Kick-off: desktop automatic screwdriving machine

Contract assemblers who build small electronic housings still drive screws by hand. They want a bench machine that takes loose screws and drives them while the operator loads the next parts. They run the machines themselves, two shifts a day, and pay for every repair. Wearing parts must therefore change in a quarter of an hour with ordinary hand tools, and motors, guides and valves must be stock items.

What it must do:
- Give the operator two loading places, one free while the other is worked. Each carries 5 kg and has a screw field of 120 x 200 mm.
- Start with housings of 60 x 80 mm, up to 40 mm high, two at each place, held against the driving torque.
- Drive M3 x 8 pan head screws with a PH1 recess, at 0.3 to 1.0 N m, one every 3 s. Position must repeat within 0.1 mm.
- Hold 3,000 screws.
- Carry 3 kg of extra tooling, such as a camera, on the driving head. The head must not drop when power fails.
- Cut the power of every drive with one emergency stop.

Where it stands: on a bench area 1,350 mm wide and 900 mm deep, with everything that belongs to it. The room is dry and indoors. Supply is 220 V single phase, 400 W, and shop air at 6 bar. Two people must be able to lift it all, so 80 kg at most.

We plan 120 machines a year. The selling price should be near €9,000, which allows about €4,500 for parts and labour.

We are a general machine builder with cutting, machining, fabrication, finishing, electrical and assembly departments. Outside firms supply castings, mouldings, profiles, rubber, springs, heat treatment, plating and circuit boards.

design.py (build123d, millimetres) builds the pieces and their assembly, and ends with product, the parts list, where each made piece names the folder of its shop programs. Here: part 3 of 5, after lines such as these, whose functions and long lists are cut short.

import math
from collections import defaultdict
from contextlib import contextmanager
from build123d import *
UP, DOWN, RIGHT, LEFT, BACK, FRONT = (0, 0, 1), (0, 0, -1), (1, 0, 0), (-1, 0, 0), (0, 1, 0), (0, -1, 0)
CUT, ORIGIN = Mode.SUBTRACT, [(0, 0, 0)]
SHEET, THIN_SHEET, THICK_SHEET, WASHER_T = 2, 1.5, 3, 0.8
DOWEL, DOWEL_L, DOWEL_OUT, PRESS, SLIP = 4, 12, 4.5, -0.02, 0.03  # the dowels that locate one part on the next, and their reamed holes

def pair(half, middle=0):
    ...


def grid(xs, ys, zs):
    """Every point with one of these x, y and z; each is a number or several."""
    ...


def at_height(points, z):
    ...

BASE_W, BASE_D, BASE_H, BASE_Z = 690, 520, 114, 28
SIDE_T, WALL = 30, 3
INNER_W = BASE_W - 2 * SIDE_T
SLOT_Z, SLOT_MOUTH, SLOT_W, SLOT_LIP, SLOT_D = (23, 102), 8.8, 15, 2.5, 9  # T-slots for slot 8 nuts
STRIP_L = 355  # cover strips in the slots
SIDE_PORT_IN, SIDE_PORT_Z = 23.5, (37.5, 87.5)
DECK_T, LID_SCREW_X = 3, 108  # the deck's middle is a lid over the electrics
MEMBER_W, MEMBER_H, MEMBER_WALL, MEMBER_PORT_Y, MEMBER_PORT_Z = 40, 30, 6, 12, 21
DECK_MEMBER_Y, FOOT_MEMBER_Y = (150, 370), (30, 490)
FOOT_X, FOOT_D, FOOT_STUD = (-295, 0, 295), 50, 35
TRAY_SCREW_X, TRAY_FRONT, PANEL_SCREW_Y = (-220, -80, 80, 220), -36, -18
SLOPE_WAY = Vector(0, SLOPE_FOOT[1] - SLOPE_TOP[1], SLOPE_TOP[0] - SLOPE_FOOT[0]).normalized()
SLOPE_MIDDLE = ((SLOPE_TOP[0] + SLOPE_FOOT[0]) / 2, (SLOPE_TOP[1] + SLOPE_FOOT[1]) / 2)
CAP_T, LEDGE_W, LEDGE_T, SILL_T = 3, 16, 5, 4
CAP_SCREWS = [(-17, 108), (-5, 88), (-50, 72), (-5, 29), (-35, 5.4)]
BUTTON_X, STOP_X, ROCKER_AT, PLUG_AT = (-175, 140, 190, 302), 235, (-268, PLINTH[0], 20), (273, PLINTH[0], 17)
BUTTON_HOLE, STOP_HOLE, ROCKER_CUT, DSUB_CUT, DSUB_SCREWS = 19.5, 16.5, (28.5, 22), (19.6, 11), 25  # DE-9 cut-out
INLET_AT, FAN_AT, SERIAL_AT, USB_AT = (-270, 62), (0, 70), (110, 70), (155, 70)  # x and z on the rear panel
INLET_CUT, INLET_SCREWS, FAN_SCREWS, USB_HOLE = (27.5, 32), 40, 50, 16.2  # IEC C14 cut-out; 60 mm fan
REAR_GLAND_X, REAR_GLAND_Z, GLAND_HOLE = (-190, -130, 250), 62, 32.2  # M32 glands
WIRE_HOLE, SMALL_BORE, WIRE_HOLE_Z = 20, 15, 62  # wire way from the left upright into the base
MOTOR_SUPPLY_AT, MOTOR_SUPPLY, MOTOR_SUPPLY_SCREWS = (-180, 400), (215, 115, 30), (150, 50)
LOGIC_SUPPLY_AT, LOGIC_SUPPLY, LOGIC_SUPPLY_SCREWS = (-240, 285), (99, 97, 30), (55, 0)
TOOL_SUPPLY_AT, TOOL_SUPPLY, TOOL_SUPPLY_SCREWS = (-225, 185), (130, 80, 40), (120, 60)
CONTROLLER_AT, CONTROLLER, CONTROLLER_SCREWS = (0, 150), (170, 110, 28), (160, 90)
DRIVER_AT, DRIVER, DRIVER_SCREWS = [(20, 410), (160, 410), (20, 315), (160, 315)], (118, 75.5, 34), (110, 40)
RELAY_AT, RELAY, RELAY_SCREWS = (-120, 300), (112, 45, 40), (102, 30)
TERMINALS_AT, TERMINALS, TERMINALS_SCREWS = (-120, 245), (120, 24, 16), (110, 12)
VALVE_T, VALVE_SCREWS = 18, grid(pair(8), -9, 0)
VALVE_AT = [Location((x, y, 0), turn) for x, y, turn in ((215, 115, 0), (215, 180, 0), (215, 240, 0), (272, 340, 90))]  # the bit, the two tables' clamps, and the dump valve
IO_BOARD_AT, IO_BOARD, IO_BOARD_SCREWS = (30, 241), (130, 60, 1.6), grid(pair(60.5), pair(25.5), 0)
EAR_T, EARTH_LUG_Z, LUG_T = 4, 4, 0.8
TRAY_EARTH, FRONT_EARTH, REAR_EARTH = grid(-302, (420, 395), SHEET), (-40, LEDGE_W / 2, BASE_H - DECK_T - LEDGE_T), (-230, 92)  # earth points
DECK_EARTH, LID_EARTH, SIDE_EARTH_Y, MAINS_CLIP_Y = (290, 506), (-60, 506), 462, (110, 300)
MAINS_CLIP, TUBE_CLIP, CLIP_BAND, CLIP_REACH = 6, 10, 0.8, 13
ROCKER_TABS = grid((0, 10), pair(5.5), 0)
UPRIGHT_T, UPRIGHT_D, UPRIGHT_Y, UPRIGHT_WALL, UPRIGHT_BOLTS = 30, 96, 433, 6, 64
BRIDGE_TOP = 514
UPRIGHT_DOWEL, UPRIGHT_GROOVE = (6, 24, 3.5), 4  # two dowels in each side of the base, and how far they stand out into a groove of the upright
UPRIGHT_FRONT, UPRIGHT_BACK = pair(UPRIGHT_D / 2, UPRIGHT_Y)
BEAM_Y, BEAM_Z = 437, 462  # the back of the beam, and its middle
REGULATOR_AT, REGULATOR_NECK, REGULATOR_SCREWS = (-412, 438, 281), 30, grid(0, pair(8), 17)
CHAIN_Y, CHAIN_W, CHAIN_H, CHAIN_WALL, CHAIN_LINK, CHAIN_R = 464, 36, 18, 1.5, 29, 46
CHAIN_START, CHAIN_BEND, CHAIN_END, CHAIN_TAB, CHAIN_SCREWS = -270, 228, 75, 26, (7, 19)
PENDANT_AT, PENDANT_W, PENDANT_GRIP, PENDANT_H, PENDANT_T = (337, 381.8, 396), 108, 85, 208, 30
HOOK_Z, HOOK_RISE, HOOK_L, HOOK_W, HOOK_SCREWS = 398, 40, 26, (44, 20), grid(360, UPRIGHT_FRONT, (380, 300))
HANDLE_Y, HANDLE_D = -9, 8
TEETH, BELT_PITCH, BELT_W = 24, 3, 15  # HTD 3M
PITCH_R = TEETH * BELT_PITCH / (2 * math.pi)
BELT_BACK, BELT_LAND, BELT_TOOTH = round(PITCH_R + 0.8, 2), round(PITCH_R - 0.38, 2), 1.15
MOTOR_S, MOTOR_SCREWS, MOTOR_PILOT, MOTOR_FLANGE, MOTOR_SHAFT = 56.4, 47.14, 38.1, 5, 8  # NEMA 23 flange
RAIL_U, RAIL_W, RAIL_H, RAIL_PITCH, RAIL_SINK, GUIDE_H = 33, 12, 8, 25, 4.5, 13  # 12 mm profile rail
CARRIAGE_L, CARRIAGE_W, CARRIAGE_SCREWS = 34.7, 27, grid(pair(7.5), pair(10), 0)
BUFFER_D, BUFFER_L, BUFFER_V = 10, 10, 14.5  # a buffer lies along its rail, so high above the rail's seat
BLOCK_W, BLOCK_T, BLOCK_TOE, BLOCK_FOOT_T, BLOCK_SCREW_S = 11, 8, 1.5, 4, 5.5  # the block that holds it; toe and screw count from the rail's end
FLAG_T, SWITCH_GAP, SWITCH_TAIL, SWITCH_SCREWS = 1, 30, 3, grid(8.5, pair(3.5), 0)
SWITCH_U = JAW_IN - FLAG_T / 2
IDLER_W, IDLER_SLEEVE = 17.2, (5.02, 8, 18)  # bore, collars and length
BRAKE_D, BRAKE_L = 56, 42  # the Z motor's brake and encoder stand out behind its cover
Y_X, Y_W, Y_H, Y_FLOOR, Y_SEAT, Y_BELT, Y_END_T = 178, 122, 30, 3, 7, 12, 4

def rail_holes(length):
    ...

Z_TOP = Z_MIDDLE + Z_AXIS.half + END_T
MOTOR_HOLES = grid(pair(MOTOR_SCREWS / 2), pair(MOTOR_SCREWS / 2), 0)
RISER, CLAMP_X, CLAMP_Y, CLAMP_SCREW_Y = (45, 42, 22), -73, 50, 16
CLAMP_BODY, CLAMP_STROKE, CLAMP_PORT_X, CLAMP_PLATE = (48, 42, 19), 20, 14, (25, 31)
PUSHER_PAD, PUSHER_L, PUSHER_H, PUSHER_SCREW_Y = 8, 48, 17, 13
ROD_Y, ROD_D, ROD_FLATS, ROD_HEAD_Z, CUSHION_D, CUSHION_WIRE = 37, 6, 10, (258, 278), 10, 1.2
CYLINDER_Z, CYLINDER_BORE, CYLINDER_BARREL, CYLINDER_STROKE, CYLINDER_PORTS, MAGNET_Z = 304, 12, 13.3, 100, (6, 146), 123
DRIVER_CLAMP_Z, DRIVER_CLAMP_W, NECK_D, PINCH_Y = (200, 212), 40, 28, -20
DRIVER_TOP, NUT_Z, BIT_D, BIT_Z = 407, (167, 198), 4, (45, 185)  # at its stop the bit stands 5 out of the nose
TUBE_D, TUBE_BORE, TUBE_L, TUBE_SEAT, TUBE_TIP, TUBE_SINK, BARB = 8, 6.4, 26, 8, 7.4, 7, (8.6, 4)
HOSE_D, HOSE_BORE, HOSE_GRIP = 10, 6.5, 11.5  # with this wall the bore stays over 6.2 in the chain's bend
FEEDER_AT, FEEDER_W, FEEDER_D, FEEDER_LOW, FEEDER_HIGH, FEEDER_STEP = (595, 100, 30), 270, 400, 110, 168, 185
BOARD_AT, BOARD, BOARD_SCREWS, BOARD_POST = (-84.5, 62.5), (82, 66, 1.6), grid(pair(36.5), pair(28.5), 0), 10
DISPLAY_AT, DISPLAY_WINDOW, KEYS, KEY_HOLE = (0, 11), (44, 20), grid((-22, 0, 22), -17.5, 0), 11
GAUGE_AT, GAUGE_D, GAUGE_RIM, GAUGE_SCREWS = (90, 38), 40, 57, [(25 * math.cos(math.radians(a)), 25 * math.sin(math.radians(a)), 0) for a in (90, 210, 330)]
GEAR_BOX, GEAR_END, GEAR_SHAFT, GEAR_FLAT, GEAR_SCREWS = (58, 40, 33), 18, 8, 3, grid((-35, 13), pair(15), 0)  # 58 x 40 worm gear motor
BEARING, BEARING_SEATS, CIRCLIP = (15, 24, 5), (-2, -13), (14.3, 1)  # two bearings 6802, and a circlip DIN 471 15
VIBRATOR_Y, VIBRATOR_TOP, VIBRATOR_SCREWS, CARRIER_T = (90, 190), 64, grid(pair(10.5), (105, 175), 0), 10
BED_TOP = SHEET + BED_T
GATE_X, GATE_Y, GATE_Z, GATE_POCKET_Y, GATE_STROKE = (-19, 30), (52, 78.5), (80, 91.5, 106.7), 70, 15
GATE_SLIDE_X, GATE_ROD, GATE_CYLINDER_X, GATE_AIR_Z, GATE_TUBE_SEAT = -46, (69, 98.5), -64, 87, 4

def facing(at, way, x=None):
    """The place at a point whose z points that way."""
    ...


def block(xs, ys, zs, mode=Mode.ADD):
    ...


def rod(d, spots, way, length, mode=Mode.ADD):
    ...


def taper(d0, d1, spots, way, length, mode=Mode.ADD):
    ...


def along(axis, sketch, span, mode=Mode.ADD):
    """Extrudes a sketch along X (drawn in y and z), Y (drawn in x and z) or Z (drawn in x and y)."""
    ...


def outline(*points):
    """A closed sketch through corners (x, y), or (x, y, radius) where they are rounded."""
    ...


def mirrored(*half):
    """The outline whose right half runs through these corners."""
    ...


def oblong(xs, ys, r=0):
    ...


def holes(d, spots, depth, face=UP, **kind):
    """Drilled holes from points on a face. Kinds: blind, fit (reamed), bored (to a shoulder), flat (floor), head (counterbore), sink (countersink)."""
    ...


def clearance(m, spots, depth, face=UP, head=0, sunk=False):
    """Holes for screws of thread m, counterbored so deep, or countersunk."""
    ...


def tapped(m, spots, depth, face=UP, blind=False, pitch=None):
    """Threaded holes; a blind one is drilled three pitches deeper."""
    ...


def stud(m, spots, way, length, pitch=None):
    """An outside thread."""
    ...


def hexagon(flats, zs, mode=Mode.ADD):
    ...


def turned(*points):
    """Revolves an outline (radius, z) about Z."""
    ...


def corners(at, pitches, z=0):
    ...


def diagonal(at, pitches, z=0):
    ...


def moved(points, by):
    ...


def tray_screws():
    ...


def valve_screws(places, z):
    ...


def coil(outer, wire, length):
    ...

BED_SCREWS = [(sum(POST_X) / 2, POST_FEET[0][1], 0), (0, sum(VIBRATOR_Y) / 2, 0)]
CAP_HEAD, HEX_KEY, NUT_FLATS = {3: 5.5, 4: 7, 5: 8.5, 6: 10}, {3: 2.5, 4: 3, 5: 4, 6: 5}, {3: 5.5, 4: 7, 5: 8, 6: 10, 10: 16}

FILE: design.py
def make_spring_pin(d, length):
    with BuildPart() as pin:
        turned((0.3 * d, 0), (0.42 * d, 0), (d / 2, 0.2 * d), (d / 2, length - 0.2 * d), (0.42 * d, length), (0.3 * d, length))
        block((0, d), pair(0.1), (0, length), CUT)
    return pin.part


def make_e_clip():
    with BuildPart() as clip:
        rod(11, ORIGIN, UP, 0.7)
        rod(5, ORIGIN, UP, 0.7, CUT)
        along("Z", outline((0, 2.05), (2, 2.05), (6, 4), (6, -4), (2, -2.05), (0, -2.05)), (0, 0.7), CUT)
    return clip.part


def make_standoff(m, length, male=0):
    with BuildPart() as post:
        hexagon(NUT_FLATS[m], (0, length))
        if length <= 10 and not male:
            tapped(m, [(0, 0, length)], length)
        else:
            tapped(m, [(0, 0, length)], min(8, length - 1))
            stud(m, ORIGIN, DOWN, male) if male else tapped(m, ORIGIN, 8, DOWN)
    return post.part


def make_slot_nut():
    with BuildPart() as nut:
        along("X", mirrored((5, -6), (6.75, -4), (6.75, 0), (4.2, 0), (4.2, 1.2)), pair(8))
        tapped(6, [(0, 0, 1.2)], 7.2)
    return nut.part


# ---------------------------------------------------------------- Bought fittings


def make_slot_strip():
    mouth = SLOT_MOUTH / 2
    with BuildPart() as strip:
        along("X", mirrored((mouth - 0.05, 0), (mouth - 0.05, -SLOT_LIP), (mouth + 0.4, -SLOT_LIP), (mouth - 0.3, -3.8), (mouth - 0.9, -3.8), (mouth - 0.9, -1)), pair(STRIP_L / 2))
    return strip.part


def make_levelling_foot():
    with BuildPart() as foot:
        turned((0, 0), (FOOT_D / 2, 0, 1), (FOOT_D / 2, 6, 2), (10, 16, 2), (0, 16))
        hexagon(13, (16, 22))
        stud(10, [(0, 0, 22)], UP, FOOT_STUD)
    return foot.part


def make_feeder_foot():
    high = FEEDER_AT[2]
    with BuildPart() as foot:
        turned((2.6, 0), (17, 0), (14, -high, 2), (5.5, -high), (5.5, -12), (2.6, -12))
    return foot.part


def make_buffer():
    with BuildPart() as buffer:
        turned((0, 0), (BUFFER_D / 2, 0), (BUFFER_D / 2, BUFFER_L, 1), (0, BUFFER_L))
        stud(4, ORIGIN, DOWN, 6)
    return buffer.part


def make_grommet(hole, bore, panel=SHEET):
    r, lip = hole / 2, hole / 2 + 2
    with BuildPart() as grommet:
        turned((bore / 2, 2, 0.8), (lip, 2, 1), (lip, 0), (r, 0), (r, -panel), (r + 0.8, -panel), (r, -panel - 2), (bore / 2, -panel - 2, 0.8))
    return grommet.part


def make_cable_gland():
    with BuildPart() as gland:
        turned((0, 0), (18, 0), (18, 1), (15.6, 1), (15.6, 10), (17.3, 10), (17.3, 35, 5), (0, 35))
        hexagon(36, (1, 8.4))
        hexagon(36, (9.4, 22.4))
        stud(32, ORIGIN, DOWN, 9, 1.5)
        holes(21, [(0, 0, 35)], 44)
    return gland.part


def make_hose_end():
    """The feed hose where it is stretched over a feed tube's barb; z counts from the tube's tip."""
    r, outer, (barb, long) = TUBE_D / 2, HOSE_D / 2 + 0.5, BARB
    with BuildPart() as end:
        turned((r, -HOSE_GRIP), (outer, -HOSE_GRIP), (outer, 0), (HOSE_D / 2, 4), (HOSE_BORE / 2, 4), (TUBE_TIP / 2, 0), (barb / 2, -long), (r, -long))
    return end.part


def make_ear_clamp():
    bore, band = HOSE_D + 0.7, 0.5
    with BuildPart() as clamp:
        for grow, mode in ((band, Mode.ADD), (0, CUT)):
            rod(bore + 2 * grow, ORIGIN, UP, 5, mode)
            block(pair(0.5 + grow), (0, bore / 2 + 2.2 + grow), (0, 5), mode)
    return clamp.part


def make_p_clip(bore):
    """Its screw is at the origin, and what it holds runs along y."""
    middle = bore / 2 + CLIP_BAND
    with BuildPart() as clip:
        along("Z", oblong((-5, CLIP_REACH), pair(6), 2), (0, 2 * CLIP_BAND))
        rod(2 * middle, [(CLIP_REACH, -6, middle)], BACK, 12)
        rod(bore, [(CLIP_REACH, -6, middle)], BACK, 12, CUT)
        clearance(4, at_height(ORIGIN, 2 * CLIP_BAND), 2 * CLIP_BAND)
    return clip.part


def make_washer(bore, outer, t):
    return coil(outer, (outer - bore) / 2, t)


def make_cable_chain():
    """Five links make the bend; a tab at each end takes two screws."""
    middle, half = BRIDGE_TOP + CHAIN_H / 2 + CHAIN_R, CHAIN_H / 2
    bend = [math.radians(36 * k - 90) for k in range(6)]

    def side(r):
        return [(CHAIN_START, middle - r), *[(CHAIN_BEND + r * math.cos(a), middle + r * math.sin(a)) for a in bend], (CHAIN_END, middle + r)]

    gaps = [Location((x, 0, middle - CHAIN_R)) for x in range(CHAIN_BEND, CHAIN_START + 10, -CHAIN_LINK)]
    gaps += [Location((x, 0, middle + CHAIN_R)) for x in range(CHAIN_BEND, CHAIN_END + 10, -CHAIN_LINK)]
    gaps += [facing((CHAIN_BEND + CHAIN_R * math.cos(a), 0, middle + CHAIN_R * math.sin(a)), (math.cos(a), 0, math.sin(a)), (-math.sin(a), 0, math.cos(a))) for a in bend[1:-1]]
    with BuildPart() as chain:
        for r, y, mode in ((half, CHAIN_W / 2, Mode.ADD), (half - CHAIN_WALL, CHAIN_W / 2 - CHAIN_WALL, CUT)):
            along("Y", outline(*side(CHAIN_R + r), *side(CHAIN_R - r)[::-1]), pair(y), mode)
        with Locations(*gaps):
            Box(2, CHAIN_W - 4 * CHAIN_WALL, CHAIN_H + 4, mode=CUT)
        for x, z, way in ((CHAIN_START, BRIDGE_TOP, 1), (CHAIN_END, Z_TOP, -1)):
            block((x - CHAIN_TAB, x), pair(CHAIN_W / 2), (z, z + way * CHAIN_WALL))
            for y in (-1, 1):
                along("Y", outline((x, z), (x, z + way * CHAIN_H), (x - CHAIN_TAB, z + way * 5), (x - CHAIN_TAB, z)), (y * CHAIN_W / 2, y * (CHAIN_W / 2 - CHAIN_WALL)))
            clearance(4, grid([x - s for s in CHAIN_SCREWS], 0, z), CHAIN_WALL, (0, 0, -way))
    return chain.part


# ---------------------------------------------------------------- Bought guides and drives

PULLEY_FACE, PULLEY_FLANGE, PULLEY_HUB, PULLEY_SCREW_Z, SHAFT_FLAT = 8.15, 9.35, -16.85, -13.1, 3.5


def make_rail(length):
    half = RAIL_W / 2
    with BuildPart() as rail:
        along("X", mirrored((half, 0), (half, 4.5), (half - 1, 5.5), (half, 6.5), (half, RAIL_H)), pair(length / 2))
        holes(3.5, grid(rail_holes(length), 0, RAIL_H), RAIL_H, head=(6, RAIL_SINK))
    return rail.part


def make_carriage():
    half = RAIL_W / 2 + 0.03
    with BuildPart() as carriage:
        along("X", mirrored((CARRIAGE_W / 2, 3, 0.5), (CARRIAGE_W / 2, GUIDE_H, 0.5)), pair(CARRIAGE_L / 2))
        along("X", mirrored((half, 0), (half, 4.5), (half - 1, 5.5), (half, 6.5), (half, RAIL_H + 0.03)), pair(CARRIAGE_L / 2), CUT)
        tapped(3, at_height(CARRIAGE_SCREWS, GUIDE_H), 4)
    return carriage.part


def make_motor(length, brake=False):
    half = MOTOR_S / 2
    with BuildPart() as motor:
        along("Z", oblong(pair(half), pair(half), 4), (-length, 0))
        for x, y, _ in grid(pair(half + 1), pair(half + 1), 0):
            along("Z", oblong(pair(11, x), pair(11, y), 5), (-length, -MOTOR_FLANGE), CUT)
        rod(MOTOR_PILOT, ORIGIN, UP, 1.6)
        block((-half - 5, -half), pair(9 if brake else 7), (3 - length, 12 - length))  # socket
        if brake:
            turned((0, -length), (BRAKE_D / 2, -length), (BRAKE_D / 2, -length - BRAKE_L, 3), (0, -length - BRAKE_L))
        holes(5, MOTOR_HOLES, MOTOR_FLANGE)
        holes(MOTOR_SHAFT + 0.06, [(0, 0, 1.6)], 46.7)
    return motor.part


def make_motor_shaft():
    with BuildPart() as shaft:
        rod(MOTOR_SHAFT, [(0, 0, -45)], UP, 66)
        block((SHAFT_FLAT, 5), pair(5), (3, 21), CUT)
    return shaft.part


def toothed_wheel(half):
    shape = ((-1.15, BELT_LAND - 0.03), (-0.65, BELT_LAND - 1.3), (0.65, BELT_LAND - 1.3), (1.15, BELT_LAND - 0.03))
    turns = [(((k + 0.5) * BELT_PITCH + s) / PITCH_R, r) for k in range(TEETH) for s, r in shape]
    along("Z", outline(*[(r * math.cos(a), r * math.sin(a)) for a, r in turns]), pair(half))


def make_pulley():
    with BuildPart() as pulley:
        toothed_wheel(PULLEY_FACE)
        rod(26, grid(0, 0, (-PULLEY_FLANGE, PULLEY_FACE)), UP, PULLEY_FLANGE - PULLEY_FACE)
        rod(16, [(0, 0, PULLEY_HUB)], UP, -PULLEY_HUB - PULLEY_FLANGE)
        holes(MOTOR_SHAFT, [(0, 0, PULLEY_FLANGE)], PULLEY_FLANGE - PULLEY_HUB)
        tapped(4, [(8, 0, PULLEY_SCREW_Z)], 5, RIGHT)
    return pulley.part


def make_idler():
    half = IDLER_W / 2
    with BuildPart() as idler:
        toothed_wheel(half - 0.8)
        rod(26, grid(0, 0, (-half, half - 0.8)), UP, 0.8)
        holes(7.06, [(0, 0, half)], IDLER_W)
    return idler.part


def make_idler_sleeve():
    """The inner rings of the idler's two bearings, on the sleeve that they come with."""
    bore, collar, length = IDLER_SLEEVE
    inside = IDLER_W / 2 + 0.03
    with BuildPart() as sleeve:
        rod(7, [(0, 0, -inside)], UP, 2 * inside)
        rod(collar, grid(0, 0, (-length / 2, inside)), UP, length / 2 - inside)
        holes(bore, [(0, 0, length / 2)], length)
    return sleeve.part


def make_belt(layout):
    """Cut from the roll; its origin is the idler's middle."""
    run, wrap = layout.motor - layout.idler, TEETH * BELT_PITCH / 2

    def point(s, r):
        back, s = divmod(s, run + wrap)
        turn = max(0, s - run) / PITCH_R
        x, y = min(s, run) + r * math.sin(turn), r * math.cos(turn)
        return (run - x, -y) if back else (x, y)

    tooth = ((-1, BELT_LAND), (-0.5, BELT_LAND - BELT_TOOTH), (0.5, BELT_LAND - BELT_TOOTH), (1, BELT_LAND))
    inside = [point((k + 0.5) * BELT_PITCH + s, r) for k in range(belt_teeth(layout)) for s, r in tooth]
    with BuildSketch() as back:
        with Locations((run / 2, 0)):
            SlotCenterToCenter(run, 2 * BELT_BACK)
    with BuildPart() as belt:
        along("Z", Face(back.wire(), [Wire.make_polygon(inside)]), pair(BELT_W / 2))
    return belt.part


def belt_teeth(layout):
    return 2 * (layout.motor - layout.idler) // BELT_PITCH + TEETH


def make_home_switch():
    with BuildPart() as switch:
        block((-2.5, 12), pair(6.5), (0, SWITCH_TAIL))
        block(pair(2.5), pair(5.5), (0, 15))
        block(pair(2.5), pair(2.5), (5, 15), CUT)
        clearance(3, at_height(SWITCH_SCREWS, SWITCH_TAIL), SWITCH_TAIL)
    return switch.part


def make_gear_motor():
    length, width, high = GEAR_BOX
    back = GEAR_END - length
    with BuildPart() as motor:
        along("Z", oblong((back, GEAR_END), pair(width / 2), 3), (-high, 0))
        rod(31.5, [(back, 0, -high / 2)], LEFT, 52)
        rod(13, ORIGIN, UP, 1)
        for y in pair(10.4):
            block((back - 60, back - 52), pair(0.25, y), pair(1.4, -high / 2))
        tapped(4, GEAR_SCREWS, 6)
        holes(GEAR_SHAFT + 0.06, [(0, 0, 1)], 26.1)
    return motor.part


def make_gear_motor_shaft():
    with BuildPart() as shaft:
        rod(GEAR_SHAFT - 0.03, [(0, 0, -25)], UP, 40)
        block(pair(4), (GEAR_FLAT, 5), (3, 15), CUT)
    return shaft.part


def make_bearing_ring(inner, outer):
    with BuildPart() as ring:
        turned((inner / 2, 0, 0.3), (outer / 2, 0, 0.3), (outer / 2, -BEARING[2], 0.3), (inner / 2, -BEARING[2], 0.3))
    return ring.part


def make_circlip():
    groove, t = CIRCLIP
    with BuildPart() as clip:
        rod(groove + 3.6, [(0, 0.4, 0)], UP, t)
        along("Z", oblong(pair(4), (-groove / 2 - 3.4, -6), 1.5), (0, t))
        rod(groove, ORIGIN, UP, t, CUT)
        block(pair(0.6), (-groove, 0), (0, t), CUT)
        holes(1.7, grid(pair(2.3), -groove / 2 - 1.6, t), t)
    return clip.part


def make_vibrator():
    """A base, a coil and a top plate on two slanting leaf springs."""
    (front, back), top = VIBRATOR_Y, VIBRATOR_TOP
    with BuildPart() as vibrator:
        block(pair(19), (front, back - 7), (BED_TOP, 22))
        block(pair(16), (front + 30, back - 30), (22, 48))
        block(pair(16), (front + 6, back + 2), (top - 11, top))
        for y in (front + 1, back - 9):
            along("X", outline((y, 20), (y + 1.5, 20), (y + 10.5, top - 9), (y + 9, top - 9)), pair(15))
        tapped(4, at_height(VIBRATOR_SCREWS + BED_SCREWS[1:], BED_TOP), 9, DOWN)
        tapped(4, at_height(VIBRATOR_SCREWS, top), 9)
    return vibrator.part


def make_screw_sensor():
    with BuildPart() as sensor:
        stud(4, ORIGIN, UP, 12, 0.5)
        rod(3, [(0, 0, 12)], UP, 3)
    return sensor.part


# ---------------------------------------------------------------- Bought air parts

ELBOW_AXIS, ELBOW_REACH = 11, 17


def make_elbow(scale=1, m=5, pitch=None, knob=False):
    """A push-in elbow whose tube leaves along x; with a knob, it is a flow control."""
    high, reach, d = ELBOW_AXIS * scale, ELBOW_REACH * scale, 9.5 * scale
    with BuildPart() as elbow:
        hexagon(8 * scale, (0, 4 * scale))
        rod(d - 1, [(0, 0, 4 * scale)], UP, high)
        rod(d, [(0, 0, high)], RIGHT, reach - 3)
        rod(d - 3, [(0, 0, high)], RIGHT, reach)
        rod(d, [(reach - 1.5, 0, high)], RIGHT, 1.5)
        if knob:
            rod(3, [(0, 0, high)], UP, 14)
            rod(7, [(0, 0, high + 11)], UP, 4)
        stud(m, ORIGIN, DOWN, 4 * scale, pitch)
        holes(4 * scale, [(reach, 0, high)], reach - 3, RIGHT)
    return elbow.part


def make_round_cylinder():
    """ISO 6432: nose M16 x 1.5, rod M6, ports M5. Its shoulder lies on z = 0, and its rod points down."""
    long = CYLINDER_PORTS[1] + CYLINDER_PORTS[0]
    with BuildPart() as body:
        rod(CYLINDER_BARREL, ORIGIN, UP, long)
        rod(20, grid(0, 0, (0, long - 12)), UP, 12)
        stud(16, ORIGIN, DOWN, 17, 1.5)
        holes(ROD_D + 0.06, [(0, 0, -17)], 30, DOWN)
        rod(CYLINDER_BORE, [(0, 0, long - 18)], DOWN, CYLINDER_STROKE + 22, CUT)
        tapped(5, grid(-10, 0, CYLINDER_PORTS), 5, LEFT)
    return body.part


def make_round_cylinder_rod():
    top = CYLINDER_PORTS[1] + CYLINDER_PORTS[0] - 18
    with BuildPart() as piston:
        rod(CYLINDER_BORE - 0.1, [(0, 0, top)], DOWN, 22)
        rod(ROD_D - 0.02, [(0, 0, top)], DOWN, top + 22)
        stud(6, [(0, 0, -22)], DOWN, 16)
    return piston.part


def make_reed_switch():
    with BuildPart() as switch:
        rod(CYLINDER_BARREL + 1.6, [(0, 0, -3)], UP, 6)
        block((6, 12), pair(3), pair(11))
        rod(CYLINDER_BARREL, [(0, 0, -11)], UP, 22, CUT)
    return switch.part


CLAMP_RODS = grid(0, pair(7.5), 0)


def make_clamp_cylinder():
    """Two bores of 10 side by side; the rods point along x."""
    length, width, high = CLAMP_BODY
    with BuildPart() as body:
        along("X", oblong(pair(width / 2), pair(high / 2), 1), pair(length / 2))
        for z in pair(high / 2):
            block(pair(length / 2), pair(2), pair(2.5, z), CUT)  # sensor grooves
        rod(10.06, moved(CLAMP_RODS, (-16, 0, 0)), RIGHT, CLAMP_STROKE + 6, CUT)
        holes(6.06, moved(CLAMP_RODS, (length / 2, 0, 0)), 20, RIGHT)
        for d, mode in ((11, CUT), (9.6, Mode.ADD)):  # the bores' end plugs
            rod(d, moved(CLAMP_RODS, (-length / 2, 0, 0)), RIGHT, 1, mode)
        clearance(4, grid(0, pair(CLAMP_SCREW_Y), high / 2), high)
        tapped(5, grid(pair(CLAMP_PORT_X), width / 2, 0), 5, BACK)
    return body.part


def make_clamp_rods():
    with BuildPart() as rods:
        along("X", oblong(pair(20), pair(PUSHER_H / 2), 1), CLAMP_PLATE)
        rod(6, moved(CLAMP_RODS, (-16, 0, 0)), RIGHT, CLAMP_PLATE[0] + 16)
        rod(10, moved(CLAMP_RODS, (-16, 0, 0)), RIGHT, 6)
        tapped(3, grid(CLAMP_PLATE[1], pair(PUSHER_SCREW_Y), 0), 6, RIGHT)
    return rods.part


PIN_PORTS = (-6, -40)


def make_pin_cylinder():
    with BuildPart() as body:
        along("Z", oblong(pair(7), pair(7), 2), (-46, 0))
        stud(8, ORIGIN, UP, 8, 1)
        holes(4.06, [(0, 0, 8)], 22)
        rod(10.06, [(0, 0, -33)], UP, GATE_STROKE + 6, CUT)
        tapped(5, grid(7, 0, PIN_PORTS), 4.5, RIGHT)
    return body.part


def make_pin_cylinder_rod():
    thread = GATE_SLIDE_X - GATE_CYLINDER_X - 4
    with BuildPart() as piston:
        rod(10, [(0, 0, -33)], UP, 6)
        rod(3.98, [(0, 0, -33)], UP, 33 + thread)
        stud(4, [(0, 0, thread)], UP, 10)
    return piston.part


# Each port has a branch elbow with two sockets; those that aren't used are plugged.
VALVE_OUTLETS, VALVE_INLET, VALVE_COIL = [grid(pair(4.5, x), 21, 26) for x in pair(9.5)], grid(pair(5.5), -21, 26), (56, 0, 30)


def make_valve():
    with BuildPart() as valve:
        block((-35, 42), pair(13.5), (0, VALVE_T))
        along("X", oblong(pair(11), (0, VALVE_COIL[2]), 2), (42, 68))
        for (left, y, z), (right, _, _) in (*VALVE_OUTLETS, VALVE_INLET):
            r = (right - left) / 2
            rod(10, [(left + r, y, 9)], (0, -y, 0), 9)
            along("Z", oblong((left - r, right + r), pair(r, y), r - 0.5), (3, z))
        taper(10, 7, grid(pair(17), -13.5, 9), FRONT, 12)  # silencers
        holes(3.3, at_height(VALVE_SCREWS, VALVE_T), VALVE_T)
    return valve.part


REGULATOR_PORT_Z, REGULATOR_H, AIR_ELBOW = -22, 44, 1.5


def make_regulator_body():
    with BuildPart() as body:
        along("Z", oblong(pair(20), pair(20), 8), (-REGULATOR_H, 0))
        stud(REGULATOR_NECK, ORIGIN, UP, 11, 1.5)
        taper(28, 26, [(0, 0, 11)], UP, 29)
        with Locations((0, 0, 29)):
            with PolarLocations(14, 12):  # grips of the knob
                Box(1.6, 2, 22, mode=CUT)
        for side in (-1, 1):
            tapped(13.16, [(0, side * 20, REGULATOR_PORT_Z)], 8, (0, side, 0), pitch=1.337)  # G1/4
        tapped(9.73, [(-20, 0, REGULATOR_PORT_Z)], 8, LEFT, pitch=0.907)  # G1/8
        tapped(34, [(0, 0, -REGULATOR_H)], 8, DOWN, pitch=1.5)
    return body.part


def make_regulator_bowl():
    with BuildPart() as bowl:
        stud(34, ORIGIN, UP, 6, 1.5)
        turned((0, 0), (17.5, 0), (16, -52, 10), (4, -56), (4, -70), (0, -70))
        revolve(Plane.XZ * outline((0, 6), (15, 6), (14, -50, 8), (0, -53.5)), Axis.Z, mode=CUT)
    return bowl.part


def make_regulator_ring():
    with BuildPart() as ring:
        rod(40, ORIGIN, UP, 7)
        with PolarLocations(20.6, 12):
            Cylinder(1.6, 14, mode=CUT)
        tapped(REGULATOR_NECK, [(0, 0, 7)], 7, pitch=1.5)
    return ring.part


def make_gauge_case(flange):
    """The dial faces up. It has a stem behind, or a flange for a panel."""
    r = GAUGE_D / 2 if flange else 21
    with BuildPart() as case:
        turned((0, -20), (r, -20, 2), (r, 0), (21, 0), (21, 6, 1), (19, 6), (19, 1), (0, 1))
        if flange:
            rod(GAUGE_RIM, ORIGIN, UP, 1)
            clearance(3, at_height(GAUGE_SCREWS, 1), 1)
            rod(12, [(0, 0, -20)], DOWN, 18)
        else:
            rod(13, [(0, 0, -20)], DOWN, 4)
            stud(9.73, [(0, 0, -24)], DOWN, 7, 0.907)
    return case.part


def make_gauge_dial():
    with BuildPart() as dial:
        rod(38, [(0, 0, 1)], UP, 2)
        with Locations((0, 0, 3)):
            with PolarLocations(15.5, 11, start_angle=-45, angular_range=270, endpoint=True):
                Box(4, 0.7, 0.6, mode=CUT)
        rod(2, [(0, 0, 3)], UP, 1.5)
    return dial.part


def make_gauge_pointer():
    with BuildPart() as pointer:
        rod(4.5, [(0, 0, 3)], UP, 1.5)
        along("Z", outline((-4, -5), (-5, -4), (10, 10.4), (10.4, 10)), (3.4, 4))
        rod(2, [(0, 0, 3)], UP, 1.5, CUT)
    return pointer.part


# ---------------------------------------------------------------- Bought screwdriver

SHELL_SECTIONS = [(212, 35, 35), (250, 37, 37), (318, 39, 39), (345, 42, 41), (392, 43, 42), (DRIVER_TOP, 41, 40)]  # z, width, depth
TOOL_MOTOR_L, BOOT_AT, GRIP_Z, REVERSE_AT = 150, (2, 2), (228, 310), (24.5, 0, 340)
TOOL_MOTOR_TOP = DRIVER_CLAMP_Z[1] + TOOL_MOTOR_L


def shell_loft(inset):
    with BuildPart() as solid:
        for z, width, depth in SHELL_SECTIONS:
            with BuildSketch(Plane.XY.offset(z)):
                Ellipse(width / 2 + 0.01 - inset, depth / 2 - inset)
        loft()
        fillet(solid.faces().sort_by(Axis.Z)[-1].edges(), 4)
    return solid.part

def make_screwdriver_shell():
    skin, core = shell_loft(0), shell_loft(0.6)
    with BuildPart() as shell:
        add(skin)
        block(pair(25), pair(0.3, 0.5), (SHELL_SECTIONS[0][0] + 2, DRIVER_TOP - 6), CUT)  # the seam between the halves
        with Locations(*[Location((0, 0, sum(GRIP_Z) / 2), turn) for turn in (30, 45, 135, 150)]):  # ribs of the grip
            Box(50, 1.6, GRIP_Z[1] - GRIP_Z[0], mode=CUT)
        add(core)
        for side in (-1, 1):  # cheeks that carry the start lever and the reverse switch
            along("Y", outline((side * 12, 322), (side * 24.5, 332, 4), (side * 24.5, 362, 8), (side * 17, 386), (side * 12, 386)), pair(9))
        holes(7, [REVERSE_AT], 4, RIGHT)
        holes(3.5, grid(0, -20, (222, 240)), 3.8, FRONT)  # for the case screws
        along("X", outline((-16, DRIVER_TOP - 2), (-15, DRIVER_TOP + 11, 3), (-8.5, DRIVER_TOP + 11, 3), (-8, DRIVER_TOP - 2)), (-12, -9))  # hanger
        holes(3, [(-9, -12, DRIVER_TOP + 6)], 3, RIGHT)
        holes(30, [(0, 0, SHELL_SECTIONS[0][0])], TOOL_MOTOR_L, DOWN)
        holes(8, [(*BOOT_AT, DRIVER_TOP)], DRIVER_TOP - TOOL_MOTOR_TOP)
    return shell.part


def make_screwdriver_switch():
    with BuildPart() as switch:
        rod(7, moved([REVERSE_AT], (-4, 0, 0)), RIGHT, 5.5)
    return switch.part


def make_screwdriver_gearbox():
    """The motor, the planetary gear and the clutch, with the neck that the clamp holds."""
    with BuildPart() as gearbox:
        rod(30, [(0, 0, DRIVER_CLAMP_Z[1])], UP, TOOL_MOTOR_L)
        rod(NECK_D, [(0, 0, NUT_Z[1])], UP, DRIVER_CLAMP_Z[1] - NUT_Z[1])
        rod(20, [(0, 0, NUT_Z[1])], DOWN, 24)
        holes(10.06, [(0, 0, NUT_Z[1] - 24)], 50.1, DOWN)
    return gearbox.part


def make_screwdriver_ring_nut():
    low, top = NUT_Z
    with BuildPart() as nut:
        turned((5.5, low), (10, low), (13.7, low + 5, 2), (13.7, top), (10, top), (10, top - 24), (5.5, top - 24))
        with Locations((0, 0, top - 12)):
            with PolarLocations(13.7, 12):
                Box(1.4, 2, 20, mode=CUT)
    return nut.part


def make_screwdriver_lever():
    with BuildPart() as lever:
        along("Y", outline((-24.5, 356), (-27, 356, 1.5), (-30, 305, 3), (-26, 300, 1), (-24.5, 330)), pair(7))
    return lever.part


def make_screwdriver_boot():
    with BuildPart() as boot:
        taper(16, 11, [(*BOOT_AT, DRIVER_TOP)], UP, 45)
        holes(7, [(*BOOT_AT, DRIVER_TOP)], 45, DOWN)
    return boot.part


def make_screwdriver_spindle():
    with BuildPart() as spindle:
        rod(10, [(0, 0, NUT_Z[0] - 4)], UP, NUT_Z[1] + 30 - NUT_Z[0])
        holes(BIT_D, [(0, 0, NUT_Z[0] - 4)], BIT_Z[1] - NUT_Z[0] + 4, DOWN)
    return spindle.part


def make_bit():
    low, top = BIT_Z
    with BuildPart() as bit:
        turned((0, low), (0.5, low), (BIT_D / 2, low + 3), (BIT_D / 2, top), (0, top))
        with Locations(*[(x, y, low) for x, y, _ in grid(pair(1.4), pair(1.4), 0)]):  # cross point
            Box(2, 2, 5, mode=CUT)
    return bit.part


# ---------------------------------------------------------------- Bought electrics


def make_push_button():
    with BuildPart() as button:
        turned((0, 0), (11, 0), (11, 1), (9.5, 2), (7.6, 2), (7.6, 1), (7.2, 1), (7.2, 2.3, 0.5), (0, 2.3))
        stud(19, ORIGIN, DOWN, 16, 1)
        rod(17, ORIGIN, DOWN, 30)
        for x in pair(4.75):
            block(pair(0.25, x), pair(1.4), (-37, -30))
    return button.part


def make_stop_button():
    with BuildPart() as button:
        turned((0, 0), (13, 0), (13, 5, 1), (9, 11), (0, 11))
        stud(16, ORIGIN, DOWN, 10, 1)
        block(pair(5.5), pair(5), (-28, -10))
        for x, y, _ in grid(pair(3.5), pair(3), 0):
            block(pair(0.25, x), pair(1.4, y), (-34, -28))
    return button.part


def make_stop_head():
    with BuildPart() as head:
        turned((0, 11), (8, 11), (15, 15, 1), (15, 24, 4), (6, 27, 12), (0, 27))
    return head.part


def make_rocker_housing():
    half, wide = ROCKER_CUT[0] / 2, ROCKER_CUT[1] / 2
    with BuildPart() as housing:
        along("Z", oblong(pair(15.5), pair(12.5), 1), (0, 2.2))
        along("Z", oblong(pair(half - 0.15), pair(wide - 0.15), 2), (-17, 0))
        along("Y", mirrored((half - 0.2, -11), (half + 0.5, -WALL), (half - 0.2, -WALL)), pair(4.8))  # snap wedges
        block(pair(half - 1.3), pair(wide - 1.5), (-12, 2.2), CUT)
        for x, y, _ in ROCKER_TABS:
            block(pair(0.4, x), pair(3.15, y), (-26, -17))
    return housing.part


def make_rocker():
    half = ROCKER_CUT[0] / 2 - 1.5
    with BuildPart() as rocker:
        along("Y", outline((-half, -2), (half, -2), (half - 0.8, 6.2, 0.5), (0, 2.6, 12), (-half, 2.5)), pair(ROCKER_CUT[1] / 2 - 1.5))
    return rocker.part


def make_tab_receptacle():
    with BuildPart() as receptacle:
        along("Z", oblong(pair(2.2), pair(4.5), 1), (-10, 0))
        rod(4.4, ORIGIN, DOWN, 19)
        block(pair(0.39), pair(3.2), (-8.5, 0), CUT)
    return receptacle.part


DSUB_HOLES, JACK_POST, PLUG_L = grid(pair(DSUB_SCREWS / 2), 0, 0), 5, 42


def make_dsub_socket():
    with BuildPart() as socket:
        along("Z", oblong(pair(15.4), pair(6.25), 1), (0, 1))
        along("Z", mirrored((7.3, -3.9, 2), (8.2, 3.9, 2)), (1, 1 + JACK_POST))
        along("Z", oblong(pair(9.4), pair(5.3), 2.2), (-9, 0))
        holes(3.2, at_height(DSUB_HOLES, 1), 1)
    return socket.part


def make_dsub_plug():
    """A moulded plug; its face lies on z = 0, and its lead leaves along z."""
    with BuildPart() as plug:
        along("Y", mirrored((16.5, 0, 1), (16.5, 20, 2), (8.5, 20, 1), (8.5, 30, 3), (4.5, 33)), pair(7.5))
        taper(10, 8, [(0, 0, 30)], UP, PLUG_L - 30)
        along("Z", mirrored((8, -4.6, 2.5), (9, 4.6, 2.5)), (-4, 0))
        along("Z", mirrored((7.35, -3.95, 2), (8.25, 3.95, 2)), (-4, 0), CUT)
        holes(3.2, at_height(DSUB_HOLES, 20), 20)
    return plug.part


def make_thumb_screw():
    with BuildPart() as screw:
        rod(6, ORIGIN, UP, 14)
        rod(2.9, ORIGIN, DOWN, 20)
        stud(3, [(0, 0, -20)], DOWN, 3)
    return screw.part


def make_mains_inlet():
    with BuildPart() as inlet:
        along("Z", mirrored((15.5, -18, 2), (25, 0, 5), (15.5, 18, 2)), (0, 3))
        along("Z", oblong(pair(INLET_CUT[0] / 2 - 0.2), pair(INLET_CUT[1] / 2 - 0.2), 2), (-24, 0))
        along("Z", mirrored((12, -3), (12, 8), (7, 13)), (-14, 3), CUT)
        for x, y in ((-7, 3), (0, 7), (7, 3)):
            block(pair(1, x), pair(2, y), (-32, 0))
        block(pair(11), (-14, -6.5), (2.5, 3), CUT)  # fuse drawer
        clearance(3, grid(pair(INLET_SCREWS / 2), 0, 3), 3)
    return inlet.part


def make_earth_lock_washer():
    with BuildPart() as washer:
        rod(8, ORIGIN, UP, LUG_T)
        with PolarLocations(4, 10):
            Box(2, 0.6, 3 * LUG_T, mode=CUT)
        holes(4.3, at_height(ORIGIN, LUG_T), LUG_T)
    return washer.part


def make_earth_lug():
    with BuildPart() as lug:
        rod(8, ORIGIN, UP, LUG_T)
        block(pair(2), (0, 8), (0, LUG_T))
        rod(4, [(0, 7, 1.8)], BACK, 7)
        holes(4.3, at_height(ORIGIN, LUG_T), LUG_T)
    return lug.part


def make_usb_socket():
    with BuildPart() as socket:
        rod(20, ORIGIN, UP, 2)
        stud(16, ORIGIN, DOWN, 18, 1)
        block(pair(6.2), pair(2.5), (-8, 2), CUT)
    return socket.part


def make_fan():
    screws = grid(pair(FAN_SCREWS / 2), pair(FAN_SCREWS / 2), 25)
    with BuildPart() as fan:
        along("Z", oblong(pair(30), pair(30), 4), (0, 25))
        rod(57, ORIGIN, UP, 25, CUT)
        rod(31, ORIGIN, UP, 23)
        block(pair(29), pair(1.5), (0, 3))
        with Locations(*[Location((0, 0, 13), 360 * k / 7) * Location((21, 0, 0), (40, 0, 0)) for k in range(7)]):
            Box(12.5, 13, 1)
        holes(4.3, screws, 25)
    return fan.part


def make_supply(size, m, screws):
    """A vented case with its terminals at the +x end."""
    length, width, high = size
    with BuildPart() as supply:
        block(pair(length / 2), pair(width / 2), (0, high))
        block((length / 2 - 17, length / 2), pair(width / 2 - 2), (14, high), CUT)
        with Locations((-8, 0, high)):
            with GridLocations(8, 0, int(length // 8) - 4, 1):
                Box(3, width - 24, 2, mode=CUT)
        tapped(m, screws, 5.5, DOWN)
    return supply.part


def make_module(size, screws):
    """A case with a foot at each end and a row of plug-in terminals along its front."""
    length, width, high = size
    with BuildPart() as module:
        block(pair(length / 2), pair(width / 2), (0, EAR_T))
        block(pair(screws[0] / 2 - 5), (9 - width / 2, width / 2), (0, high))
        block(pair(screws[0] / 2 - 8), (-width / 2, 9 - width / 2), (0, high * 0.6))
        clearance(4, diagonal((0, 0), screws, EAR_T), EAR_T)
    return module.part


def make_display():
    with BuildPart() as display:
        block(pair(25), pair(12), (0, BOARD_POST))
        along("Z", oblong(pair(DISPLAY_WINDOW[0] / 2 - 0.4), pair(DISPLAY_WINDOW[1] / 2 - 0.4), 1), (0, BOARD_POST + 1))
    return display.part


def make_key():
    with BuildPart() as key:
        block(pair(6), pair(6), (0, 4))
        turned((0, 4), (5, 4), (5, BOARD_POST + 3.5, 1), (0, BOARD_POST + 3.5))
    return key.part


# The pendant's origin is the middle of its back's upper edge.
SCREEN_X, SCREEN_Z = pair(33), (-70, -17)
KEY_X, KEY_Z = (-24, -8, 8, 24), [-103 - 12.5 * k for k in range(7)]
HANDLE_Z = HOOK_Z - PENDANT_AT[2] + (UPRIGHT_FRONT - PENDANT_AT[1] - HANDLE_Y) * math.tan(math.radians(HOOK_RISE)) + HANDLE_D / 2 / math.cos(math.radians(HOOK_RISE))
PENDANT_SOCKET = (0, -PENDANT_T / 2, -PENDANT_H)


def make_pendant_shell():
    wide, grip = PENDANT_W / 2, PENDANT_GRIP / 2
    face = lambda inset: mirrored((24, inset - PENDANT_H), (grip - inset, 4 + inset - PENDANT_H, 6), (grip - inset, -108, 40), (wide - inset, -78, 30), (wide - inset, -4 - inset, 6), (34, -inset))
    with BuildPart() as shell:
        along("Y", face(0), (-PENDANT_T, 0))
        fillet(shell.faces().sort_by(Axis.Y)[0].edges(), 4)
        seam = pair(0.4, -22)  # between the two halves
        block(pair(wide), seam, (-PENDANT_H, 0), CUT)
        along("Y", face(0.6), seam)
        block(SCREEN_X, (-PENDANT_T, 2 - PENDANT_T), SCREEN_Z, CUT)
        block(pair(9.6), pair(5.2, PENDANT_SOCKET[1]), (-PENDANT_H, 4 - PENDANT_H), CUT)
        tapped(3, moved(DSUB_HOLES, PENDANT_SOCKET), 5, DOWN)
    return shell.part


def make_pendant_screen():
    with BuildPart() as screen:
        block(SCREEN_X, (1 - PENDANT_T, 2 - PENDANT_T), SCREEN_Z)
    return screen.part


def make_pendant_key(half=6.2):
    with BuildPart() as key:
        along("Y", oblong(pair(half), pair(4.8), 1.5), (-PENDANT_T - 1.2, -PENDANT_T))
    return key.part


def make_pendant_handle():
    with BuildPart() as handle:
        with BuildLine(Plane.XZ.offset(-HANDLE_Y)) as path:
            FilletPolyline((-30, 0), (-30, HANDLE_Z), (30, HANDLE_Z), (30, 0), radius=8)
        with BuildSketch():
            with Locations((-30, HANDLE_Y)):
                Circle(HANDLE_D / 2)
        sweep(path=path.line)
    return handle.part


# ---------------------------------------------------------------- Where each copy goes, in the order of assembly

PLACES, BODIES, THREADS = defaultdict(list), defaultdict(list, frame=[]), {}
JOINS, JOINTS, STOPS, COUPLES, SPRINGS, FOLLOWERS, DRIVES, TOOLS, ORDER = [], [], [], [], [], [], [], [], [[]]


def rounded(vector):
    return [round(v, 4) for v in vector]


class Mount:
    """A frame of reference on one of the bodies."""

    def __init__(self, place, body):
        self.place, self.body = place, body

    def at(self, place=(0, 0, 0), body=None):
        return Mount(self.place * Location(place), body or self.body)

    def point(self, *p):
        return rounded((self.place * Location(p)).position)

    def way(self, way):
        return rounded(Vector(self.point(*way)) - self.place.position)

    def add(self, name, places=ORIGIN):
        first = len(PLACES[name]) + 1
        PLACES[name] += [self.place * Location(place) for place in places]
        names = [f"{name}-{first + k}" for k in range(len(places))]
        BODIES[self.body] += names
        return names

    def step(self, names, way=UP, travel=60, **how):
        ORDER[-1].append({"put": names, **(how or {"from": self.way(way), "travel": travel})})
        return names

    def put(self, name, places=ORIGIN, way=UP, travel=60, **how):
        return self.step(self.add(name, places), way, travel, **how)

    def fit(self, name, spots, face=UP, travel=40, x=None):
        """Puts a piece on a face, with its z out of that face."""
        return self.put(name, [facing(p, face, x) for p in spots], face, travel)

    def screw(self, kind, m, length, spots, face=UP, locked=False):
        return self.fit(f"{kind} screw M{m}x{length}" + " with thread lock" * locked, spots, face, length + 2)

    def unit(self, *names, way=UP, travel=60):
        return self.step([copy for name in names for copy in self.add(name)], way, travel)

    @contextmanager
    def group(self, name, way=UP, travel=60, **how):
        ORDER.append([])
        yield
        steps = ORDER.pop()
        ORDER[-1].append({"group": name, "steps": steps})
        self.step(["@" + name], way, travel, **how)

    def joint(self, name, kind, at, axis, **more):
        """Starts a new body, which moves on this one."""
        JOINTS.append({"name": name, "type": kind, "on": self.body, "moves": name, "at": self.point(*at), "axis": self.way(axis), **more})
        return self.at(body=name)


def join(kind, first, second):
    JOINS.extend([a, b, kind] for a in first for b in second)


def stops(joint, *ends):
    STOPS.extend({"joint": joint, "at": at, "between": list(between)} for at, *between in ends)


def drive(joint, by, rated, peak, speed, brake=False):
    DRIVES.append({"joint": joint, "by": by, "rated": rated, "peak": peak, "speed": speed, **({"brake": True} if brake else {})})


def on_end(layout, end):
    return [facing((end * layout.half, 0, 0), (end, 0, 0), (0, end, 0))]


def plug_in(mount):
    """A D-sub plug and its two thumb screws, on a socket that faces along z."""
    mount.put("D-sub plug", travel=10)
    mount.fit("Thumb screw", at_height(DSUB_HOLES, 20), travel=25)


def dsub_socket(mount):
    mount.put("D-sub socket", travel=12)
    mount.fit("Jack post", at_height(DSUB_HOLES, 1), travel=8)


def clinch_nuts(mount, m, spots, face, sheet):
    join("press", mount.fit(f"Clinch nut M{m}", spots, face, 6), sheet)


def dowels(mount, spots, piece, face=UP, out=DOWEL_OUT, d=DOWEL, length=DOWEL_L):
    """Pressed into a piece, to stand so far out of its face."""
    join("press", mount.fit(f"Dowel {d}x{length}", moved(spots, Vector(face) * (out - length)), face, length + 2), piece)


def fit_earth_screw(mount):
    """Into a tapped hole at the origin; the lug points along y."""
    for k, name in enumerate(("Earth lock washer", "Earth lug")):
        mount.put(name, [(0, 0, k * LUG_T)], UP, 12)
    mount.screw("Button", 4, 6, [(0, 0, 2 * LUG_T)])


def fit_gland(mount):
    """On a sheet whose outer face is z = 0."""
    mount.put("Cable gland", travel=15)
    mount.fit("Gland nut", [(0, 0, -SHEET)], DOWN, 10, BACK)


def fit_earth_stud(mount):
    """Through a sheet whose inner face is z = 0; the washer's teeth bite to bare metal, and the lug points along y."""
    mount.screw("Button", 4, 12, [(0, 0, -SHEET)], DOWN)
    for name, z in (("Earth lock washer", 0), ("Nut M4", LUG_T), ("Earth lug", EARTH_LUG_Z), ("Nut M4", EARTH_LUG_Z + LUG_T)):
        mount.put(name, [(0, 0, z)], UP, 12)


def hose_end(mount, tip, way, tube):
    """Pushed over a feed tube's barb, and clamped behind it."""
    end = mount.at(facing(tip, way, RIGHT))
    hose = end.put("Hose end", travel=HOSE_GRIP + 2)
    join("press", hose, tube)
    join("clamp", end.put("Ear clamp", [Location((0, 0, -BARB[1] - 6), -90)], UP, HOSE_GRIP + 6), hose)


def fit_gauge(mount, name, travel):
    case, dial, pointer = mount.unit(*[f"{name} gauge {part}" for part in ("case", "dial", "pointer")], travel=travel)
    join("press", [dial], [case, pointer])  # the pointer turns on the gauge's own movement


def grommets(mount, name, spots, face, panel):
    join("snap", mount.fit(name, spots, face, 10), panel)


FLOOR = Mount(Location(), "frame")
BASE = FLOOR.at((0, 0, BASE_Z))
TRAY = BASE.at((0, 0, SHEET))
SIDES = [BASE.at(Location((side * BASE_W / 2, BASE_D / 2, 0), -90 * side)) for side in (-1, 1)]
BEAM = FLOOR.at(facing((0, BEAM_Y, BEAM_Z), FRONT, LEFT))
Y_MODULES = [FLOOR.at(facing((x, BASE_D / 2, BASE_Z + BASE_H), UP, FRONT)) for x in pair(Y_X)]
FEEDER = FLOOR.at(FEEDER_AT)
EARTH_STUDS = [BASE.at(place) for place in (Location(TRAY_EARTH[0]), Location(TRAY_EARTH[1], 180), facing((REAR_EARTH[0], BASE_D, REAR_EARTH[1]), FRONT, LEFT))]
EARTH_SCREW = BASE.at(facing(FRONT_EARTH, DOWN, LEFT))
SIDE_EARTHS = [BASE.at(facing((side * INNER_W / 2, SIDE_EARTH_Y, SLOT_Z[1]), (-side, 0, 0), (0, 0, -side))) for side in (-1, 1)]
DECK_EARTHS = [BASE.at(facing((x, y, BASE_H - DECK_T), DOWN, RIGHT)) for x, y in (DECK_EARTH, (-DECK_EARTH[0], DECK_EARTH[1]), LID_EARTH)]
MAINS_CLIPS = [BASE.at(facing((-INNER_W / 2, y, SLOT_Z[0]), RIGHT, UP)) for y in MAINS_CLIP_Y]


def fit_base():
    for side, sign, name, earth in zip(SIDES, (1, -1), ("Left base side", "Right base side"), SIDE_EARTHS):
        section = side.put(name, way=BACK)
        fit_earth_screw(earth)
        nuts = grid([sign * (y - BASE_D / 2) for y in pair(UPRIGHT_BOLTS / 2, UPRIGHT_Y)], -SLOT_LIP, SLOT_Z)
        for half in (nuts[:2], nuts[2:]):
            side.put("Slot nut", [facing(p, BACK, RIGHT) for p in half], (sign, 0, 0), 130)
        d, length, out = UPRIGHT_DOWEL
        dowels(side, grid(sign * (UPRIGHT_Y - BASE_D / 2), 0, SLOT_Z), section, BACK, out, d, length)
        if sign > 0:
            for clip in MAINS_CLIPS:
                clip.put("Mains clip", travel=12)
                clip.screw("Button", 4, 6, [(0, 0, 2 * CLIP_BAND)])
            grommets(side, "Base grommet", [(UPRIGHT_Y - BASE_D / 2, -SIDE_T, WIRE_HOLE_Z)], FRONT, section)
            BASE.put("Foot member", grid(0, FOOT_MEMBER_Y, SHEET), RIGHT, 20)
            members = BASE.put("Deck member", grid(0, DECK_MEMBER_Y, BASE_H - DECK_T - MEMBER_H), RIGHT, 20)
            for member, y in zip(members, DECK_MEMBER_Y):
                dowels(BASE, grid(pair(Y_X), y, BASE_H - DECK_T), [member], out=DECK_T + Y_FLOOR)
        ports = [(y - BASE_D / 2 + p, -SLOT_D, z) for ys, z in zip((FOOT_MEMBER_Y, DECK_MEMBER_Y), SLOT_Z) for y in ys for p in pair(MEMBER_PORT_Y)]
        side.screw("Cap", 5, 35, ports, BACK)
        join("snap", side.fit("Slot strip", grid(sign * (STRIP_L - BASE_D) / 2, 0, SLOT_Z), BACK, 10, RIGHT), section)
    with BASE.group("tray", DOWN, 60):
        fit_tray()
    BASE.screw("Button", 4, 8, grid(TRAY_SCREW_X, FOOT_MEMBER_Y, 0), DOWN)
    for k, (x, y, _) in enumerate(grid(FOOT_X, FOOT_MEMBER_Y, 0)):
        with FLOOR.group(f"foot {k + 1}", DOWN, 40):
            FLOOR.put("Levelling foot", [(x, y, 0)])
            FLOOR.put("Thin nut M10", [(x, y, BASE_Z - 5)], UP, 40)
    with BASE.group("front panel", FRONT, 60):
        fit_front_panel()
    BASE.screw("Button", 4, 8, grid(TRAY_SCREW_X, PANEL_SCREW_Y, 0), DOWN)
    with BASE.group("rear panel", BACK, 60):
        fit_rear_panel(BASE.at((0, BASE_D, 0)))
    BASE.screw("Button", 4, 10, grid(pair(BASE_W / 2 - SIDE_PORT_IN), BASE_D + SHEET, SIDE_PORT_Z), BACK)
    flat, turned_over = (0, 0, BASE_H - DECK_T), facing((0, 0, BASE_H), DOWN, LEFT)
    for k, (name, place, earth) in enumerate(zip(("Deck", "Deck", "Deck lid"), (flat, turned_over, flat), DECK_EARTHS), 1):
        with BASE.group(f"deck {k}"):
            BASE.put(name, [place])
            fit_earth_screw(earth)
    BASE.screw("Countersunk", 3, 8, grid(pair(LID_SCREW_X), DECK_MEMBER_Y, BASE_H))


@contextmanager
def on_standoffs(mount, screws, t):
    """A board on four standoffs, over a sheet of that thickness whose inner face is z = 0."""
    mount.put("Standoff M3x10", screws, UP, 15)
    mount.screw("Button", 3, 6, at_height(screws, -t), DOWN)
    yield
    mount.screw("Button", 3, 6, at_height(screws, BOARD_POST + BOARD[2]))


def fit_valves(mount, places):
    mount.put("Solenoid valve", places)
    mount.screw("Cap", 3, 22, valve_screws(places, SHEET + VALVE_T))


def fit_tray():
    tray = BASE.put("Tray")
    clinch_nuts(BASE, 4, at_height(tray_screws(), 0), DOWN, tray)
    clinch_nuts(BASE, 3, valve_screws(VALVE_AT, 0), DOWN, tray)
    TRAY.put("Motor supply", [(*MOTOR_SUPPLY_AT, 0)])
    BASE.screw("Button", 4, 6, corners(MOTOR_SUPPLY_AT, MOTOR_SUPPLY_SCREWS), DOWN)
    TRAY.put("Logic supply", [(*LOGIC_SUPPLY_AT, 0)])
    BASE.screw("Button", 3, 6, diagonal(LOGIC_SUPPLY_AT, LOGIC_SUPPLY_SCREWS), DOWN)
    for name, spots in (("Screwdriver supply", [TOOL_SUPPLY_AT]), ("Motion controller", [CONTROLLER_AT]), ("Stepper driver", DRIVER_AT[:3]), ("Closed-loop driver", DRIVER_AT[3:]),
                        ("Safety relay", [RELAY_AT]), ("Terminal strip", [TERMINALS_AT])):
        TRAY.put(name, at_height(spots, 0))
    BASE.screw("Button", 4, 8, tray_screws())
    for mount in EARTH_STUDS[:2]:
        fit_earth_stud(mount)
    fit_valves(BASE, [Location((0, 0, SHEET)) * place for place in VALVE_AT])
    board = TRAY.at((*IO_BOARD_AT, 0))
    with on_standoffs(board, IO_BOARD_SCREWS, SHEET):
        board.put("Interface board", [(0, 0, BOARD_POST)])


def fit_front_panel():
    panel = BASE.put("Front panel")
    buttons, stop = grid(BUTTON_X, *SLOPE_MIDDLE), (STOP_X, *SLOPE_MIDDLE)
    BASE.fit("Push button", buttons, SLOPE_WAY, 40, RIGHT)
    BASE.fit("Push button nut", moved(buttons, -SLOPE_WAY * WALL), -SLOPE_WAY, 36, RIGHT)
    BASE.at(facing(stop, SLOPE_WAY, RIGHT)).unit("Stop button", "Stop button head", travel=40)
    BASE.fit("Panel nut M16", moved([stop], -SLOPE_WAY * WALL), -SLOPE_WAY, 36, RIGHT)
    rocker = BASE.at(facing(ROCKER_AT, FRONT, RIGHT))
    switch = rocker.unit("Mains switch", "Mains switch rocker", travel=30)[:1]
    join("snap", switch, panel)
    join("press", rocker.put("Tab receptacle", at_height(ROCKER_TABS, -18), DOWN, 22), switch)
    dsub_socket(BASE.at(facing(PLUG_AT, FRONT, RIGHT)))
    fit_earth_screw(EARTH_SCREW)
    for side, x in ((-1, -BASE_W / 2), (1, BASE_W / 2 - CAP_T)):
        BASE.put("Front cap", [(x, 0, 0)], (side, 0, 0), 10)
        BASE.screw("Button", 3, 8, [(side * BASE_W / 2, y, z) for y, z in CAP_SCREWS], (side, 0, 0))


def fit_rear_panel(rear):
    outside = lambda x, z: rear.at(facing((x, SHEET, z), BACK, LEFT))
    rear.put("Rear panel")
    outside(*INLET_AT).put("Mains inlet", travel=35)
    outside(*INLET_AT).screw("Button", 3, 8, grid(pair(INLET_SCREWS / 2), 0, 3))
    dsub_socket(outside(*SERIAL_AT))
    for at, screws in ((INLET_AT, INLET_SCREWS), (SERIAL_AT, DSUB_SCREWS)):
        outside(*at).fit("Nut M3", grid(pair(screws / 2), 0, -SHEET), DOWN, 10, BACK)
    fit_earth_stud(EARTH_STUDS[2])
    outside(*USB_AT).put("USB socket", travel=20)
    outside(*USB_AT).fit("Panel nut M16", [(0, 0, -SHEET)], DOWN, 20)
    fan = rear.at(facing((FAN_AT[0], 0, FAN_AT[1]), FRONT, RIGHT))
    fan.put("Fan")
    fan.screw("Button", 4, 35, corners((0, 0), (FAN_SCREWS, FAN_SCREWS), -SHEET), DOWN)
    fan.fit("Lock nut M4", corners((0, 0), (FAN_SCREWS, FAN_SCREWS), 25), UP, 12)
    for x in REAR_GLAND_X:
        fit_gland(outside(x, REAR_GLAND_Z))


def fit_buffers(fixed, layout, s, end):
    """Two, screwed into a face at s, which look back at the slide."""
    fixed.fit("Buffer", grid(s, pair(RAIL_U), layout.seat + BUFFER_V), (-end, 0, 0), 8)


def fit_guides(fixed, slide, layout, name):
    """Rails with their carriages, the buffers and the home switch."""
    fixed.put(f"{name} rail", grid(layout.middle, pair(RAIL_U), layout.seat))
    fixed.screw("Cap", 3, 8, moved(layout.rail_screws, (0, 0, RAIL_H - RAIL_SINK)))
    for k in (0, 2):
        slide.put(f"{name} carriage", layout.carriages[k:k + 2], RIGHT, layout.rail)
    fixed.put("Buffer block", layout.blocks, UP, 30)
    fixed.screw("Button", 4, 10, moved(layout.block_screws, (0, 0, BLOCK_FOOT_T)))
    for end in layout.block_ends:
        fit_buffers(fixed, layout, layout.middle + end * (layout.rail / 2 + BUFFER_L), end)
    fixed.put("Home switch", [facing((layout.switch, SWITCH_U, layout.floor), UP, (layout.home, 0, 0))])
    fixed.screw("Button", 3, 6, moved(layout.switch_screws, (0, 0, SWITCH_TAIL)))
